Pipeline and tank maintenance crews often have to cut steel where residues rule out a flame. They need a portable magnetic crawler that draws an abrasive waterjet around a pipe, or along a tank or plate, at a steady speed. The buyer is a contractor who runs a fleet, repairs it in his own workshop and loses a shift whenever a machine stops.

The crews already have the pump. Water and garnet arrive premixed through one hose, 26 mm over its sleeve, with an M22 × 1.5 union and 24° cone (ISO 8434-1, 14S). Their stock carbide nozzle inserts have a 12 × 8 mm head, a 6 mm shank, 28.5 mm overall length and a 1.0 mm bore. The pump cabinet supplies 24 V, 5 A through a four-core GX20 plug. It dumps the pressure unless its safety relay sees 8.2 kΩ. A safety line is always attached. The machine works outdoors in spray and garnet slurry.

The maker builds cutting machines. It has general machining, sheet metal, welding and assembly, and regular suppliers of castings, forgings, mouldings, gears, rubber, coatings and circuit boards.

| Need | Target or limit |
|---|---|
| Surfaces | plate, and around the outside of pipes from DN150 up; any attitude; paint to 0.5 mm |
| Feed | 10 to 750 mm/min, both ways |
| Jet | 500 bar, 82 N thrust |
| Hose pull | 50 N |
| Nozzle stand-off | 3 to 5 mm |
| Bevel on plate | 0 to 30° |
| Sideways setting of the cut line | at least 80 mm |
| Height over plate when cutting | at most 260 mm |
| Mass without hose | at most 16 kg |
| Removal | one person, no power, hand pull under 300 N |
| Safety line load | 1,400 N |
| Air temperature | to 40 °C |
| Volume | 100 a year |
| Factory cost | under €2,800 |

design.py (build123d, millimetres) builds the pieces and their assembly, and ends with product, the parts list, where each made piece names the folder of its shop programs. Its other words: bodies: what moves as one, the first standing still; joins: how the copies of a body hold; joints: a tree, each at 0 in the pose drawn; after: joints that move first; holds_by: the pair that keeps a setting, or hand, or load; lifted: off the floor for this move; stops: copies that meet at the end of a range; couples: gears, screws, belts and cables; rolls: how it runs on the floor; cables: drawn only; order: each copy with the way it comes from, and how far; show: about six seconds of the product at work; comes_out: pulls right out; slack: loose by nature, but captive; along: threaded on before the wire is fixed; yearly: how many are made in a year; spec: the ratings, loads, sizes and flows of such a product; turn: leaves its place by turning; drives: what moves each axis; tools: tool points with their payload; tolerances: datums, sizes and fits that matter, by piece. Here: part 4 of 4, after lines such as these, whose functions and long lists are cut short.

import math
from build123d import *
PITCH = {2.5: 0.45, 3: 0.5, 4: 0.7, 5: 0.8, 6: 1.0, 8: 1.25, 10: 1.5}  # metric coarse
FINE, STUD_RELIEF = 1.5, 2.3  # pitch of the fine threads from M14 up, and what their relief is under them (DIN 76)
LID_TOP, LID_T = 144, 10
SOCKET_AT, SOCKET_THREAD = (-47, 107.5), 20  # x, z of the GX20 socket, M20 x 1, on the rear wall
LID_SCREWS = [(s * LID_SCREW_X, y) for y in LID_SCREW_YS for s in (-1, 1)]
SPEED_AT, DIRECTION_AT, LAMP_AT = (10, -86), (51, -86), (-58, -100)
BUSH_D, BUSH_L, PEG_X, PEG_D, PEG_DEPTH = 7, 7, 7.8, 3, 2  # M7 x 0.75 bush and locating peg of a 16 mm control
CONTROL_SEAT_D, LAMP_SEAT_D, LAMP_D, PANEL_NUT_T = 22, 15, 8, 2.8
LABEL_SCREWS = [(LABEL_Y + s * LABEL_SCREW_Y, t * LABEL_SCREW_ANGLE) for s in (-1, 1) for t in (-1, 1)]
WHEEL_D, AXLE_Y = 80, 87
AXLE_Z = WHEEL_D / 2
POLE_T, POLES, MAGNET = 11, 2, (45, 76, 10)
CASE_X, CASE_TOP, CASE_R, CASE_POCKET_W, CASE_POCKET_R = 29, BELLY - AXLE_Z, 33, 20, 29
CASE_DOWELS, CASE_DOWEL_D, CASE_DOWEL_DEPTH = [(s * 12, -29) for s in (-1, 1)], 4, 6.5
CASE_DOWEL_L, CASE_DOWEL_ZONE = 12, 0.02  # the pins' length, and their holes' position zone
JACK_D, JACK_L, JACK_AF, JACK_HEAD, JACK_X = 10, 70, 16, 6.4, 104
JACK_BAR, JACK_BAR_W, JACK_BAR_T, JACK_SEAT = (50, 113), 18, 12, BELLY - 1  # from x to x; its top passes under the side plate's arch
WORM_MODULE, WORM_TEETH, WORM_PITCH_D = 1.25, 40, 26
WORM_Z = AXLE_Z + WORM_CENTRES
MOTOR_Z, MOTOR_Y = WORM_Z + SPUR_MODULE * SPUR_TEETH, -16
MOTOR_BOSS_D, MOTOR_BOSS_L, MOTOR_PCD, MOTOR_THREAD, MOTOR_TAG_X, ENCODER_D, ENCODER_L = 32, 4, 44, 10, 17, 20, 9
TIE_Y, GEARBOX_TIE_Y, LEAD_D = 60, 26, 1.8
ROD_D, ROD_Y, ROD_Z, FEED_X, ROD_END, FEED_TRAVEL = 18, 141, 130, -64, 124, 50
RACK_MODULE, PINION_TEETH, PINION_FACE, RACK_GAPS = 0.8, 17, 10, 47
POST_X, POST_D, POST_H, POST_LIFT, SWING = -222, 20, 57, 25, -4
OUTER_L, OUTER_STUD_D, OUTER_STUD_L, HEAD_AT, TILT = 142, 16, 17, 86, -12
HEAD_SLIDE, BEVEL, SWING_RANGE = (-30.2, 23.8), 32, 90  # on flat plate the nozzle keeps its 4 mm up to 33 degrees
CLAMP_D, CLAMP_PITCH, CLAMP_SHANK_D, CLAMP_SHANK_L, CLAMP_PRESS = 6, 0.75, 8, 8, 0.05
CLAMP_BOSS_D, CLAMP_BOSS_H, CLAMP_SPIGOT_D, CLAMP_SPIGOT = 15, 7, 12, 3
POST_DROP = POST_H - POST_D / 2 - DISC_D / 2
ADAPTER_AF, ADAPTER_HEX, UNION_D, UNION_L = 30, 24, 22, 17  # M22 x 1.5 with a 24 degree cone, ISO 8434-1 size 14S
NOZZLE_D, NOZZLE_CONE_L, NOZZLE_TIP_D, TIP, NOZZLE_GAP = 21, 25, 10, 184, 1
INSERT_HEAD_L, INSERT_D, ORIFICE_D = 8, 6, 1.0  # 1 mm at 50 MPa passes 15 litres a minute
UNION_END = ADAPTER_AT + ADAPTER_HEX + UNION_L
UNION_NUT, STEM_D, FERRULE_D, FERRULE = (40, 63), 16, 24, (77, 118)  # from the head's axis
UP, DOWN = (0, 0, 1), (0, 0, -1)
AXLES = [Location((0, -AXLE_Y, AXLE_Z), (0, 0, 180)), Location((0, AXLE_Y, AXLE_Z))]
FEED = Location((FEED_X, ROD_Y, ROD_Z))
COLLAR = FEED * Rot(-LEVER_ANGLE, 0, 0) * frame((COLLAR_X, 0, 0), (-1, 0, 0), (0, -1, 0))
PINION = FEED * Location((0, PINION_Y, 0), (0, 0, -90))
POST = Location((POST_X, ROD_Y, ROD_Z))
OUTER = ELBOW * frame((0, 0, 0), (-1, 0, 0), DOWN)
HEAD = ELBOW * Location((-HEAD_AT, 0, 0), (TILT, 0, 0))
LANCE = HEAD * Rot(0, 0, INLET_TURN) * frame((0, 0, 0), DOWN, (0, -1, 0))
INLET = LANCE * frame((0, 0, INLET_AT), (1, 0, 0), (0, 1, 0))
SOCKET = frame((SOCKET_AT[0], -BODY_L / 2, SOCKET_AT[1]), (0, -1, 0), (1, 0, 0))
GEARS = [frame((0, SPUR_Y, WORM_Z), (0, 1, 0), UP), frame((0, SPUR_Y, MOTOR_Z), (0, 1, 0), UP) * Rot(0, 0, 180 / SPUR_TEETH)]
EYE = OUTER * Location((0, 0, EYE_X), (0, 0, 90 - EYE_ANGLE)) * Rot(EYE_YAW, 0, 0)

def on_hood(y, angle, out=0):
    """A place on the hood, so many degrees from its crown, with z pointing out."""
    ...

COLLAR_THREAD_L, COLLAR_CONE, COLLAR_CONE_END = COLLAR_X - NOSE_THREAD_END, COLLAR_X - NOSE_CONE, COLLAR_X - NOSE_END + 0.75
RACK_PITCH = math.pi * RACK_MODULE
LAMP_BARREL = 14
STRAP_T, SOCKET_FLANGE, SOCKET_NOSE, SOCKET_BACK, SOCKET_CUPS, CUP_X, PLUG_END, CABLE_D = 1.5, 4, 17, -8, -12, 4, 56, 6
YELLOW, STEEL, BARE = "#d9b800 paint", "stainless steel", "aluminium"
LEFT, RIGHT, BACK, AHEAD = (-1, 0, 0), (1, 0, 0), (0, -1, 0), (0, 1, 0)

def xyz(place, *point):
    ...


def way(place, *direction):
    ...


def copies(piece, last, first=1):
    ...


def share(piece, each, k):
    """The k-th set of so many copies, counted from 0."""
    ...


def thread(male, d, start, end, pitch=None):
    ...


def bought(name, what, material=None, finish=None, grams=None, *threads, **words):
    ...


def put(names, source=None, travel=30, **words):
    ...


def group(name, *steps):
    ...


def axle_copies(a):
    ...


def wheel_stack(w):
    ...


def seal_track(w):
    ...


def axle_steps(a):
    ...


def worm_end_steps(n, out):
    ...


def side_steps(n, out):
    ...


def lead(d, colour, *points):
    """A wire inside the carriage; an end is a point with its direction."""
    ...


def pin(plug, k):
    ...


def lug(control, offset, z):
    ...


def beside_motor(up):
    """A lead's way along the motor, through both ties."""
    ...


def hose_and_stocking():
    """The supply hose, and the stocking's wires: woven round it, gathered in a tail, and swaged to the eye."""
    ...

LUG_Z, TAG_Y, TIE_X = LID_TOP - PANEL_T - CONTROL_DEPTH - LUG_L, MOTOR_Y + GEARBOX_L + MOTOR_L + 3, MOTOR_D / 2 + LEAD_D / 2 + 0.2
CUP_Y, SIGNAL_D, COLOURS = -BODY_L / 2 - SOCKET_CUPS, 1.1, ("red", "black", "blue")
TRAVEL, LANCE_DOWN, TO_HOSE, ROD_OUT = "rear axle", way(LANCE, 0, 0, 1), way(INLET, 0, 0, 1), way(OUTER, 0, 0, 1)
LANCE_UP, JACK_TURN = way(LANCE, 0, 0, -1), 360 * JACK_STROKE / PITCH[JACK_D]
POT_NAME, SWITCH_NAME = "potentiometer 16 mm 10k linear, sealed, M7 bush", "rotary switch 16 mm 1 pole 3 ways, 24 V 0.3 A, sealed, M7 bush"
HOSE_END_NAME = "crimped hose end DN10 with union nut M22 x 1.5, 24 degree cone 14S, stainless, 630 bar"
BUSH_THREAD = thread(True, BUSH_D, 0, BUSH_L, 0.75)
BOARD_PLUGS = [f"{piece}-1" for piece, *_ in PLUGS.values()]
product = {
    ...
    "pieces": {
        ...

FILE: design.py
        **bought("Three-way plug", "JST XH connector, 3 ways, 3 A, header with housing", "PA6", "white plastic", 0.7),
        **bought("Four-way plug", "JST XH connector, 4 ways, 3 A, header with housing", "PA6", "white plastic", 0.9),
        **bought("Lamp plug", "JST PH connector, 2 ways, 2 A, header with housing", "PA6", "white plastic", 0.3),
        **bought("Switch plug", "JST PH connector, 3 ways, 2 A, header with housing", "PA6", "white plastic", 0.4),
        **bought("Pump plug", "JST PH connector, 4 ways, 2 A, header with housing", "PA6", "white plastic", 0.5),
        **bought("Motor plug", "JST VH connector, 2 ways, 10 A, header with latched housing", "PA6", "white plastic", 1.5),
        **bought("Potentiometer", POT_NAME, "zinc", "zinc steel", 6, BUSH_THREAD),
        **bought("Potentiometer shaft", POT_NAME, "brass C360", "brass", 3),
        **bought("Direction switch", SWITCH_NAME, "zinc", "zinc steel", 8, BUSH_THREAD),
        **bought("Direction switch shaft", SWITCH_NAME, "brass C360", "brass", 3),
        **bought("Control seal", "flat sealing washer 7 x 10 x 0.5, NBR", "rubber NBR", "black rubber", 0.03),
        **bought("Control nut", "panel nut M7 x 0.75, 10 across flats", "brass C360", "nickel", 1.1, thread(False, BUSH_D, 0, PANEL_NUT_T, 0.75)),
        **bought("Knob set screw", "ISO4026 M3x6", finish=STEEL),
        **bought("Pilot lamp", "panel LED indicator with threaded metal body M8 x 0.75, 24 V 10 mA, IP67", "brass C360", "black paint", 8, thread(True, LAMP_D, 0, -LAMP_BARREL, 0.75)),
        **bought("Lamp seal", "flat sealing washer 8 x 13 x 0.5, NBR", "rubber NBR", "black rubber", 0.05),
        **bought("Lamp nut", "panel nut M8 x 0.75, 11 across flats", "brass C360", "nickel", 1.3, thread(False, LAMP_D, 0, PANEL_NUT_T, 0.75)),
        **bought("Dust cap", "dust cap with strap for GX20 socket", "rubber NBR", "black rubber", 9),
        **bought("Socket", "circular panel socket GX20, 4 pins, 10 A, M20 x 1", "zinc", "nickel", 22, thread(True, SOCKET_THREAD, SOCKET_BACK, STRAP_T, 1), thread(True, SOCKET_THREAD, SOCKET_FLANGE, SOCKET_NOSE, 1)),
        **bought("Plug", "circular cable plug GX20, 4 pins, 10 A, keyed, with cable clamp", "zinc", "nickel", 38, thread(False, SOCKET_THREAD, 6, SOCKET_NOSE, 1)),
        **bought("Slide bracket screw", "ISO4762 M6x16", finish=STEEL),
        **bought("Rod bush", "plain bearing ISO 3547 18 x 20 x 10, dry-running polymer", "acetal (POM)", "grey plastic", 0.9),
        **bought("Guide key screw", "ISO10642 M4x10", finish=STEEL),
        **bought("Feed set screw", "ISO4026 M5x6", finish=STEEL),
        **bought("Post circlip", "shaft circlip DIN 471 20 x 1.2, groove 19 x 1.3, stainless", "stainless steel 420", STEEL, 1.3, flexible=True),
        **bought("Dome nut", "DIN1587 M16", finish="chrome"),
        **bought("Head shim", "shim ring DIN 988 14 x 20 x 0.5, stainless A2", "stainless steel 304", STEEL, 0.6),
        **bought("Tilt pin", "dowel pin ISO 8734 3 x 8, hardened stainless", "stainless steel 420", STEEL, 0.4),
        **bought("Bonded seal", "bonded seal for M14, 14.7 x 21 x 1.5, stainless with NBR lip, 1000 bar", "stainless steel 316", STEEL, 1.5),
        **bought("Nozzle seal", "ORING 6x1.5", "rubber NBR"),  # 90 Shore A
        **bought("Nozzle insert", "abrasive suspension jet nozzle, tungsten carbide, 1.0 mm, 700 bar", "tungsten carbide", "dark grey steel", 22),
        **bought("Union nut", HOSE_END_NAME, "stainless steel 316", STEEL, 90, thread(False, UNION_D, UNION_NUT[0], UNION_END, FINE)),
        **bought("Hose tail", HOSE_END_NAME, "stainless steel 316", STEEL, 140),
        **bought("Stocking eye", "hose restraint stocking for 20 to 30 mm, stainless wire rope: its swaged eye", "stainless steel 304", STEEL, 95),
    },
    "bodies": {
        "carriage": ["Housing-1"],
        "rear axle": axle_copies(0),
        "front axle": axle_copies(1),
        "worm shaft": ["Worm shaft-1", "Spur gear-1", "Gear set screw-1", *copies("Worm", 2), *copies("Worm key", 2), *copies("Worm spacer", 2), *copies("Worm bearing inner ring", 2)],
        "motor shaft": ["Motor shaft-1", "Spur gear-2", "Gear set screw-2"],
        "speed knob": ["Potentiometer shaft-1", "Speed knob-1", "Knob set screw-1"],
        "direction knob": ["Direction switch shaft-1", "Direction knob-1", "Knob set screw-2"],
        "jack screw": ["Jack screw-1"],
        "feed knob": ["Feed pinion-1", "Feed knob-1", "Feed set screw-1"],
        "lock collar": ["Lock collar-1", "Lock lever-1"],
        "cross rod": ["Cross rod-1", "Post sleeve-1", "Clamp boss-1", "Clamp pad-1"],
        "post knob": ["Clamp knob-1", "Clamp screw-1"],
        "angled rod": ["Post-1", "Outer rod-1", "Post circlip-1", "Dome nut-1"],
        "eye": ["Stocking eye-1"],
        "head knob": ["Clamp knob-2", "Clamp screw-2"],
        "head": ["Head sleeve-1", "Clamp boss-2", "Clamp pad-2", "Head socket-1", "Tilt pin-1", "Head shim-1", "Head body-1", *copies("Bonded seal", 2), "Inlet adapter-1", "Nozzle tube-1", "Nozzle seal-1", "Nozzle insert-1", "Nozzle cap-1", "Union nut-1", "Hose tail-1"],
    },
    # Screws, studs and ring nuts go in with medium-strength thread locker, which also seals those that pass through a wall
    "joins": [
        *[[name, f"Ring magnet-{w + 1}" if "guard" in name else f"Wheel hub-{w + 1}", "glue"] for w in range(4) for name in wheel_stack(w)],
        *[[name, "Housing-1", "glue"] for name in copies("Handle", 2)],  # aluminium-filled epoxy, which also fills the slots' ends flush and seals the sockets
        *[[name, "Housing-1", "glue"] for name in [*copies("Worm cap", 2), *copies("Axle case", 2)]],  # anaerobic flange sealant
        *[[f"Axle cap-{w + 1}", f"Axle case-{w // 2 + 1}", "glue"] for w in range(4)],  # the same sealant
        ["Lid gasket-1", "Housing-1", "glue"],
        ["Thermal pad-1", "Grease guard-1", "glue"],  # its own adhesive
        *[[f"Axle bearing inner ring-{w + 1}", f"Axle-{w // 2 + 1}", "press"] for w in range(4)],
        *[[seal_track(w), f"Axle-{w // 2 + 1}", "glue"] for w in range(4)],  # closes the way under each lip seal
        *[[f"Lip seal-{n}", f"Axle cap-{n}", "press"] for n in range(1, 5)],
        *[[f"{piece}-{n}", f"Axle case-{n}", "press"] for piece in ("Case dowel", "Diamond pin") for n in (1, 2)],
        *[[f"{piece}-{n}", seat, "press"] for n in (1, 2) for piece, seat in (("Side dowel", "Housing-1"), ("Worm bearing inner ring", "Worm shaft-1"), ("Rod bush", "Slide bracket-1"), ("Clamp screw", f"Clamp knob-{n}"))],
        *[[name, "Speed board-1", "solder"] for name in BOARD_PLUGS],
        *[[name, "Middle lid-1", "glue"] for name in copies("Seam gasket", 2)],
        *[[name, "Gear motor-1", "tie"] for name in ("Cable tie-1", "Gear head tie-1")],
        ["Lock lever-1", "Lock collar-1", "glue"],
        ["Cross rod-1", "Post sleeve-1", "weld"],
        ["Clamp boss-1", "Post sleeve-1", "weld"],
        ["Post-1", "Outer rod-1", "weld"],
        ["Clamp boss-2", "Head sleeve-1", "weld"],
        ["Head sleeve-1", "Head socket-1", "weld"],
        ["Tilt pin-1", "Head sleeve-1", "press"],
    ],
    "joints": [
        {"name": "rear axle", "type": "hinge", "on": "carriage", "moves": "rear axle", "at": [0, -AXLE_Y, AXLE_Z], "axis": LEFT},
        {"name": "front axle", "type": "hinge", "on": "carriage", "moves": "front axle", "at": [0, AXLE_Y, AXLE_Z], "axis": LEFT},
        {"name": "worm shaft", "type": "hinge", "on": "carriage", "moves": "worm shaft", "at": [0, 0, WORM_Z], "axis": AHEAD},
        {"name": "motor", "type": "hinge", "on": "carriage", "moves": "motor shaft", "at": [0, MOTOR_Y, MOTOR_Z], "axis": AHEAD},
        {"name": "speed", "type": "hinge", "on": "carriage", "moves": "speed knob", "at": [*SPEED_AT, LID_TOP], "axis": UP, "range": [-150, 150], "holds_by": ["Potentiometer-1", "Potentiometer shaft-1"]},
        {"name": "direction", "type": "hinge", "on": "carriage", "moves": "direction knob", "at": [*DIRECTION_AT, LID_TOP], "axis": UP, "range": [-30, 30], "holds_by": ["Direction switch-1", "Direction switch shaft-1"]},
        {"name": "jack", "type": "screw", "on": "carriage", "moves": "jack screw", "at": [JACK_X, 0, JACK_SEAT], "axis": UP, "pitch": PITCH[JACK_D], "range": [-JACK_TURN, 360 * (JACK_BAR_T + 1) / PITCH[JACK_D]], "comes_out": True, "lifted": True},
        {"name": "feed lock", "type": "screw", "on": "carriage", "moves": "lock collar", "at": xyz(COLLAR), "axis": LEFT, "pitch": FINE, "range": [0, 360 * (COLLAR_THREAD_L + 1) / FINE], "comes_out": True},
        {"name": "feed knob", "type": "hinge", "on": "carriage", "moves": "feed knob", "at": xyz(PINION), "axis": UP},
        {"name": "cross feed", "type": "slide", "on": "carriage", "moves": "cross rod", "at": xyz(FEED), "axis": LEFT, "range": [-FEED_TRAVEL, FEED_TRAVEL], "after": {"feed lock": 40}, "holds_by": ["Slide bracket-1", "Cross rod-1"]},
        {"name": "post clamp", "type": "screw", "on": "cross rod", "moves": "post knob", "at": xyz(POST), "axis": LEFT, "pitch": CLAMP_PITCH, "range": [0, 360 * (CLAMP_BOSS_H + 1.5) / CLAMP_PITCH], "comes_out": True},
        # The post turns further by hand, until it meets something: this is its working range. With the post swung aside, the head slides in past the post's knob
        {"name": "post", "type": "turn-slide", "on": "cross rod", "moves": "angled rod", "at": xyz(POST), "axis": UP, "range": {"slide": [-POST_DROP, POST_LIFT], "turn": [-SWING_RANGE, SWING_RANGE]}, "after": {"post clamp": 180}, "holds_by": ["Clamp pad-1", "Post-1"], "lifted": True},
        {"name": "head clamp", "type": "screw", "on": "head", "moves": "head knob", "at": xyz(HEAD), "axis": LANCE_UP, "pitch": CLAMP_PITCH, "range": [0, 360 * (CLAMP_BOSS_H + 1.5) / CLAMP_PITCH], "comes_out": True},
        {"name": "head", "type": "turn-slide", "on": "angled rod", "moves": "head", "at": xyz(HEAD), "axis": ROD_OUT, "range": {"slide": HEAD_SLIDE, "turn": [TILT - BEVEL, TILT + BEVEL]}, "after": {"head clamp": 180}, "holds_by": ["Clamp pad-2", "Outer rod-1"]},
        {"name": "eye", "type": "hinge", "on": "angled rod", "moves": "eye", "at": xyz(EYE), "axis": ROD_OUT, "slack": True},  # it also slides between head and nut
    ],
    "stops": [
        {"joint": "jack", "at": -JACK_TURN, "between": ["Jack screw-1", "Jack bar-1"]},
        {"joint": "cross feed", "at": -FEED_TRAVEL, "between": ["Cross rod-1", "Guide key-1"]},
        {"joint": "cross feed", "at": FEED_TRAVEL, "between": ["Cross rod-1", "Guide key-1"]},
        {"joint": "post.slide", "at": POST_LIFT, "between": ["Post circlip-1", "Post sleeve-1"]},
        {"joint": "post.slide", "at": -POST_DROP, "between": ["Outer rod-1", "Clamp knob-1"]},
        {"joint": "head.slide", "at": HEAD_SLIDE[0], "between": ["Inlet adapter-1", "Clamp knob-1"]},
        {"joint": "head.slide", "at": HEAD_SLIDE[1], "between": ["Head sleeve-1", "Stocking eye-1"]},
        *[{"joint": "head.turn", "at": TILT + s * BEVEL, "between": ["Tilt pin-1", "Outer rod-1"]} for s in (-1, 1)],
    ],
    "couples": [
        {"follows": "worm shaft", "drive": TRAVEL, "ratio": -WORM_TEETH, "between": ["Worm-1", "Worm wheel-1"]},
        {"follows": "front axle", "drive": "worm shaft", "ratio": -1 / WORM_TEETH, "between": ["Worm wheel-2", "Worm-2"]},
        {"follows": "motor", "drive": "worm shaft", "ratio": -1, "between": ["Spur gear-2", "Spur gear-1"]},
        {"follows": "feed knob", "drive": "cross feed", "ratio": -360 / (RACK_PITCH * PINION_TEETH), "between": ["Feed pinion-1", "Cross rod-1"]},
    ],
    "rolls": {"along": AHEAD, "wheels": [[("rear axle", "front axle")[w // 2], *share("Pole disc", POLES, w)] for w in range(4)], "driven_by": TRAVEL},
    "drives": [{"joint": TRAVEL, "by": ["Gear motor-1", "Motor shaft-1"], "rated": 15, "peak": 28, "speed": 18}],
    "tools": [{"on": "Nozzle cap-1", "at": xyz(LANCE, 0, 0, TIP), "payload_kg": 5}],
    # Supply: 24 V, 5 A from the pump's cabinet, whose stop button cuts this rail and dumps the pressure, as the gas detector's switch box does; four cores to the GX20 socket, two for the rail and two for the pump loop.
    # 24 V rail: socket, supply plug J1, 2.5 A fuse, surge clamp, bridge driver. 3.3 V rail: an AP7384, which stands the 42 V of the surge clamp, 20 mA, for controller, encoder, accelerometer and relays.
    # Motor, 1.7 A rated: DRV8871 bridge, limited to 1.9 A, through plug J5 and two 0.34 mm2 leads. The worms are its brake.
    # Encoder on the motor: the controller's inputs, through J6 and a four-core lead; the controller holds the set feed, from 10 to 750 mm a minute, uphill and down.
    # Speed potentiometer: the set feed, through J3. Direction switch: forward, stop or back, through J4; between pulses and at stop the bridge shorts the motor.
    # Pump loop, 24 V 3 mA, through J7: a fuse, an 8k2 end-of-line resistor and two solid-state relays in series, behind a surge clamp. The cabinet's safety relay
    # (8k2 type) dumps the pressure, until it is reset by hand, unless it sees that resistor: so also if the cores are cut, crushed together or joined to the rail.
    # Both relays open if the accelerometer on the board feels the crawler tip, slew or fall, if the motor stalls, or if the supply fails. One is held by a level,
    # the other by pulses, which a hung controller can't give. An optocoupler reads the loop back, and each relay is proved open by it before every start.
    # Pilot lamp: the 24 V rail, through J2. The crawler has no fan.
    # Plugs, by series and ways: J1 XH 2, J2 PH 2, J3 XH 3, J4 PH 3, J5 VH 2, J6 XH 4, J7 PH 4.
    # The leads to the rear lid lie in loops, so that it lifts far enough to unplug them.
    "cables": [
        *hose_and_stocking(),
        {"d": CABLE_D, "finish": "black rubber", "through": [["carriage", xyz(SOCKET, 0, 0, PLUG_END - 8), BACK], ["carriage", xyz(SOCKET, 0, 0, PLUG_END + 2), BACK], ["carriage", [SOCKET_AT[0], -205, 93]], ["carriage", [SOCKET_AT[0], -248, 55]], ["carriage", [SOCKET_AT[0], -290, 18]], ["carriage", [SOCKET_AT[0], -350, CABLE_D / 2], BACK]]},
        *[lead(LEAD_D, COLOURS[k], pin("supply", k), (-33 - k, -95 - 3 * k, 123 + 3 * k), (SOCKET_AT[0] + CUP_X * (1 - 2 * k), -96, 114 + k), ((SOCKET_AT[0] + CUP_X * (1 - 2 * k), CUP_Y, SOCKET_AT[1]), BACK)) for k in range(2)],
        *[lead(SIGNAL_D, "blue", pin("pump", 3 * k), (-40, -80 + 2 * k, 122 + 2 * k), (SOCKET_AT[0], -82 + 4 * k, 118 - 2 * k), (SOCKET_AT[0], -96, SOCKET_AT[1] + CUP_X * (1 - 2 * k)), ((SOCKET_AT[0], CUP_Y, SOCKET_AT[1] + CUP_X * (1 - 2 * k)), BACK)) for k in range(2)],
        *[lead(SIGNAL_D, COLOURS[k], pin("lamp", k), (-24, -86 + 2 * k, 131), (-42, -66 + 2 * k, 128), (-56 - 2 * k, -70, 121), (LAMP_AT[0] + 2 - 4 * k, -93, 116), lug(LAMP_AT, 0.5 - k, LUG_Z)) for k in range(2)],
        *[lead(SIGNAL_D, COLOURS[k], pin("speed", k), (-1, -88, 121 + 1.5 * k), (-14, -76, 121 + 1.5 * k), (-20, -62, 122 + 1.5 * k), (-4, -57, 122 + 1.5 * k), (5 + 4 * k, -68, 120), (6 + 4 * k, -80, 119), lug(SPEED_AT, k - 1, LUG_Z)) for k in range(3)],
        *[lead(SIGNAL_D, COLOURS[k], pin("direction", k), (31, -102 - 1.5 * k, 122), (50, -104 - 1.5 * k, 119), (59 + 1.5 * k, -90, 112), (58 + 1.5 * k, -68, 112), (47 + 4 * k, -66 + k, 117), (47 + 4 * k, -79, 119), lug(DIRECTION_AT, k - 1, LUG_Z)) for k in range(3)],
        lead(LEAD_D, "black", pin("motor", 0), (33, -58, 134), *beside_motor(2), (22, TAG_Y + 1, 140), (0, TAG_Y + 1, 146), (-14, TAG_Y, 140), ((-MOTOR_TAG_X, TAG_Y, MOTOR_Z + 2), DOWN)),
        lead(LEAD_D, "red", pin("motor", 1), (35, -58, 131), *beside_motor(0), ((MOTOR_TAG_X, TAG_Y, MOTOR_Z), LEFT)),
        lead(LEAD_D, "grey", pin("encoder", 1.5), (30, -72, 122), (38, -58, 122), *beside_motor(-2), (24, TAG_Y + 3, 123), ((ENCODER_D / 2 - 1.4, TAG_Y + 3, MOTOR_Z - 5), LEFT)),
    ],
    "order": [
        put("Housing-1"),
        put("Handle-1", LEFT, 20),
        put("Handle-2", RIGHT, 20),
        put(copies("Handle screw", 4), UP, 25),
        put("Spur gear-1", UP, 90),
        put("Worm shaft-1", AHEAD, 245),
        put(copies("Worm key", 2), UP, 10),
        *worm_end_steps(1, BACK),
        *worm_end_steps(2, AHEAD),
        put("Gear set screw-1", UP, 10),
        *axle_steps(0),
        *axle_steps(1),
        group("motor", put(["Gear motor-1", "Motor shaft-1"]), put("Motor bracket-1", BACK, 35), put(copies("Motor screw", 4), BACK, 15), put("Spur gear-2", BACK, 25), put("Gear set screw-2", way(GEARS[1], 1, 0, 0), 10)),
        put("@motor", UP, 70),
        put(copies("Bracket screw", 4), UP, 15),
        put("Cable tie-1", in_place="tied"),
        put("Gear head tie-1", in_place="tied"),
        put("Grease guard-1", UP, 45),
        put(copies("Standoff", 4), UP, 10),
        put("Thermal pad-1", UP, 10),
        group("board", put("Speed board-1"), put(BOARD_PLUGS, UP, 10)),
        put("@board", UP, 35),
        put(copies("Board screw", 4), UP, 10),
        group("socket", put("Socket-1"), put("Dust cap-1", AHEAD, 35)),
        put("@socket", BACK, 15),
        put("Lid gasket-1", UP, 30),
        group(
            "controls",
            put("Rear lid-1"),
            put(["Potentiometer-1", "Potentiometer shaft-1"], DOWN, 25),
            put(["Direction switch-1", "Direction switch shaft-1"], DOWN, 25),
            put(copies("Control seal", 2), UP, 12),
            put(copies("Control nut", 2), UP, 12),
            put(["Speed knob-1", "Direction knob-1"], UP, 12),
            put(copies("Knob set screw", 2), AHEAD, 7),
            put("Lamp seal-1", UP, 10),
            put("Pilot lamp-1", UP, 20),
            put("Lamp nut-1", DOWN, 15),
        ),
        group("hood", put("Middle lid-1"), put("Seam gasket-1", BACK, 10), put("Seam gasket-2", AHEAD, 10), put("Rating plate-1", UP, 20), *[put(f"Rating plate screw-{k + 1}", way(on_hood(*place), 0, 0, 1), 8) for k, place in enumerate(LABEL_SCREWS)]),
        group("lid", put("@controls"), put("@hood", AHEAD, 20), put(copies("Tie rod", 2), AHEAD, 110), put("Front lid-1", AHEAD, 80), put(copies("Nut seal", 2), AHEAD, 10), put(copies("Tie nut", 2), AHEAD, 10)),
        put("@lid", UP, 40),
        put(copies("Lid screw", len(LID_SCREWS)), UP, 25),
        *side_steps(1, LEFT),
        *side_steps(2, RIGHT),
        put("Jack bar-1", DOWN, 20),
        put(copies("Jack bar screw", 2), DOWN, 20),
        put("Jack screw-1", UP, 15),
        put("Tether eye-1", AHEAD, 15),
        group("guide", put("Slide bracket-1"), put("Rod bush-1", RIGHT, 55), put("Rod bush-2", RIGHT, 15)),
        put("@guide", AHEAD, 20),
        put(copies("Slide bracket screw", 4), AHEAD, 25),
        group("collar", put("Lock collar-1"), put("Lock lever-1", way(COLLAR, 1, 0, 0), 10)),
        put("@collar", LEFT, 20),
        group("cross rod", put("Cross rod-1"), put("Post sleeve-1", LEFT, 10), put("Clamp boss-1", LEFT, 8), put("Clamp pad-1", path=[[8, 0, 0], [0, 0, 30]])),
        put("@cross rod", LEFT, 185),
        put("Guide key-1", DOWN, 15),
        put(copies("Guide key screw", 2), DOWN, 12),
        put("Feed pinion-1", DOWN, 60),
        put("Feed knob-1", UP, 25),
        put("Feed set screw-1", AHEAD, 10),
        group("angled rod", put("Post-1"), put("Outer rod-1", ROD_OUT, 25)),
        put("@angled rod", UP, 75),
        put("Post circlip-1", DOWN, 8),
        group("post knob", put("Clamp knob-1"), put("Clamp screw-1", RIGHT, 10)),
        put("@post knob", LEFT, 10),
        group(
            "head",
            put("Head socket-1"),
            put("Head sleeve-1", LANCE_UP, 10),
            put("Clamp boss-2", LANCE_UP, 8),
            put("Clamp pad-2", path=[way(LANCE, 0, 0, 8), way(OUTER, 0, 0, 30)]),
            put("Tilt pin-1", LANCE_DOWN, 30),
            put("Head shim-1", LANCE_DOWN, 10),
            put("Head body-1", LANCE_DOWN, 22),
            put("Bonded seal-1", TO_HOSE, 10),
            put("Inlet adapter-1", TO_HOSE, 15),
            put("Bonded seal-2", LANCE_DOWN, 10),
            put("Nozzle tube-1", LANCE_DOWN, 15),
            put("Nozzle seal-1", LANCE_DOWN, 10),
            group("nozzle", put("Nozzle cap-1"), put("Nozzle insert-1", LANCE_UP, 65)),
            put("@nozzle", LANCE_DOWN, 35),
        ),
        put("@head", ROD_OUT, 95),
        group("head knob", put("Clamp knob-2"), put("Clamp screw-2", LANCE_DOWN, 10)),
        put("@head knob", LANCE_UP, 10),
        put(["Hose tail-1", "Union nut-1"], TO_HOSE, 20),
        put("Stocking eye-1", ROD_OUT, 35),
        put("Dome nut-1", ROD_OUT, 20),
        put("Plug-1", BACK, 15),
    ],
    "show": [
        {"move": {"feed lock": 40, "post clamp": 180, "head clamp": 180}, "seconds": 0.5},
        {"move": {"cross feed": 45, "post.slide": 22, "post.turn": -12, "head.slide": -22, "head.turn": 18}, "seconds": 1.4},
        {"move": {"cross feed": -15, "post.slide": 0, "post.turn": 0, "head.slide": 0, "head.turn": 0}, "seconds": 1.2},
        {"move": {"feed lock": 0, "post clamp": 0, "head clamp": 0, "direction": 30, "speed": -120}, "seconds": 0.5},
        {"move": {TRAVEL: 270}, "seconds": 3, "steady": True},
    ],
    # Each pair of dowel holes is drilled and reamed in one set-up, and its positions are gauged
    "tolerances": {
        "Housing": {"features": [{"at": xyz(axle, x, y, CASE_TOP + 3), "d": CASE_DOWEL_D, "size": "H7", "position": CASE_DOWEL_ZONE} for axle in AXLES for x, y in CASE_DOWELS]},
        "Axle case": {"features": [{"at": [x, y, CASE_TOP - 3], "d": CASE_DOWEL_D, "size": "H7", "position": CASE_DOWEL_ZONE} for x, y in CASE_DOWELS]},
        "Pole disc": {"features": [{"at": [WHEEL_D / 2, 0, POLE_T / 2], "size": "h5"}]},  # the tread, over its crests
    },
    "spec": {
        "grams": 14200,
        "volts": 24,
        "watts": 45,
        "flows": [{"of": "water", "bar": 500, "in": xyz(INLET, 0, 0, FERRULE[1] - 2), "out": xyz(LANCE, 0, 0, TIP - 2), "bore": ORIFICE_D}],
        "loads": [
            {"on": "Nozzle cap-1", "newtons": 82, "way": LANCE_UP, "at": xyz(LANCE, 0, 0, TIP)},
            {"in": "Head body-1", "bar": 500},
            {"on": "Hose tail-1", "newtons": 50, "way": DOWN, "at": xyz(INLET, 0, 0, FERRULE[1])},
            *[{"on": name, "newtons": 390, "way": UP} for name in copies("Handle", 2)],  # a hard pull; peeling it off its jack takes 240
            {"on": "Jack bar-1", "newtons": 1450, "way": UP, "at": [JACK_X, 0, JACK_SEAT]},
            {"on": "Tether eye-1", "newtons": 1400, "way": AHEAD},
            {"joint": TRAVEL, "newton_metres": 15},
        ],
    },
}
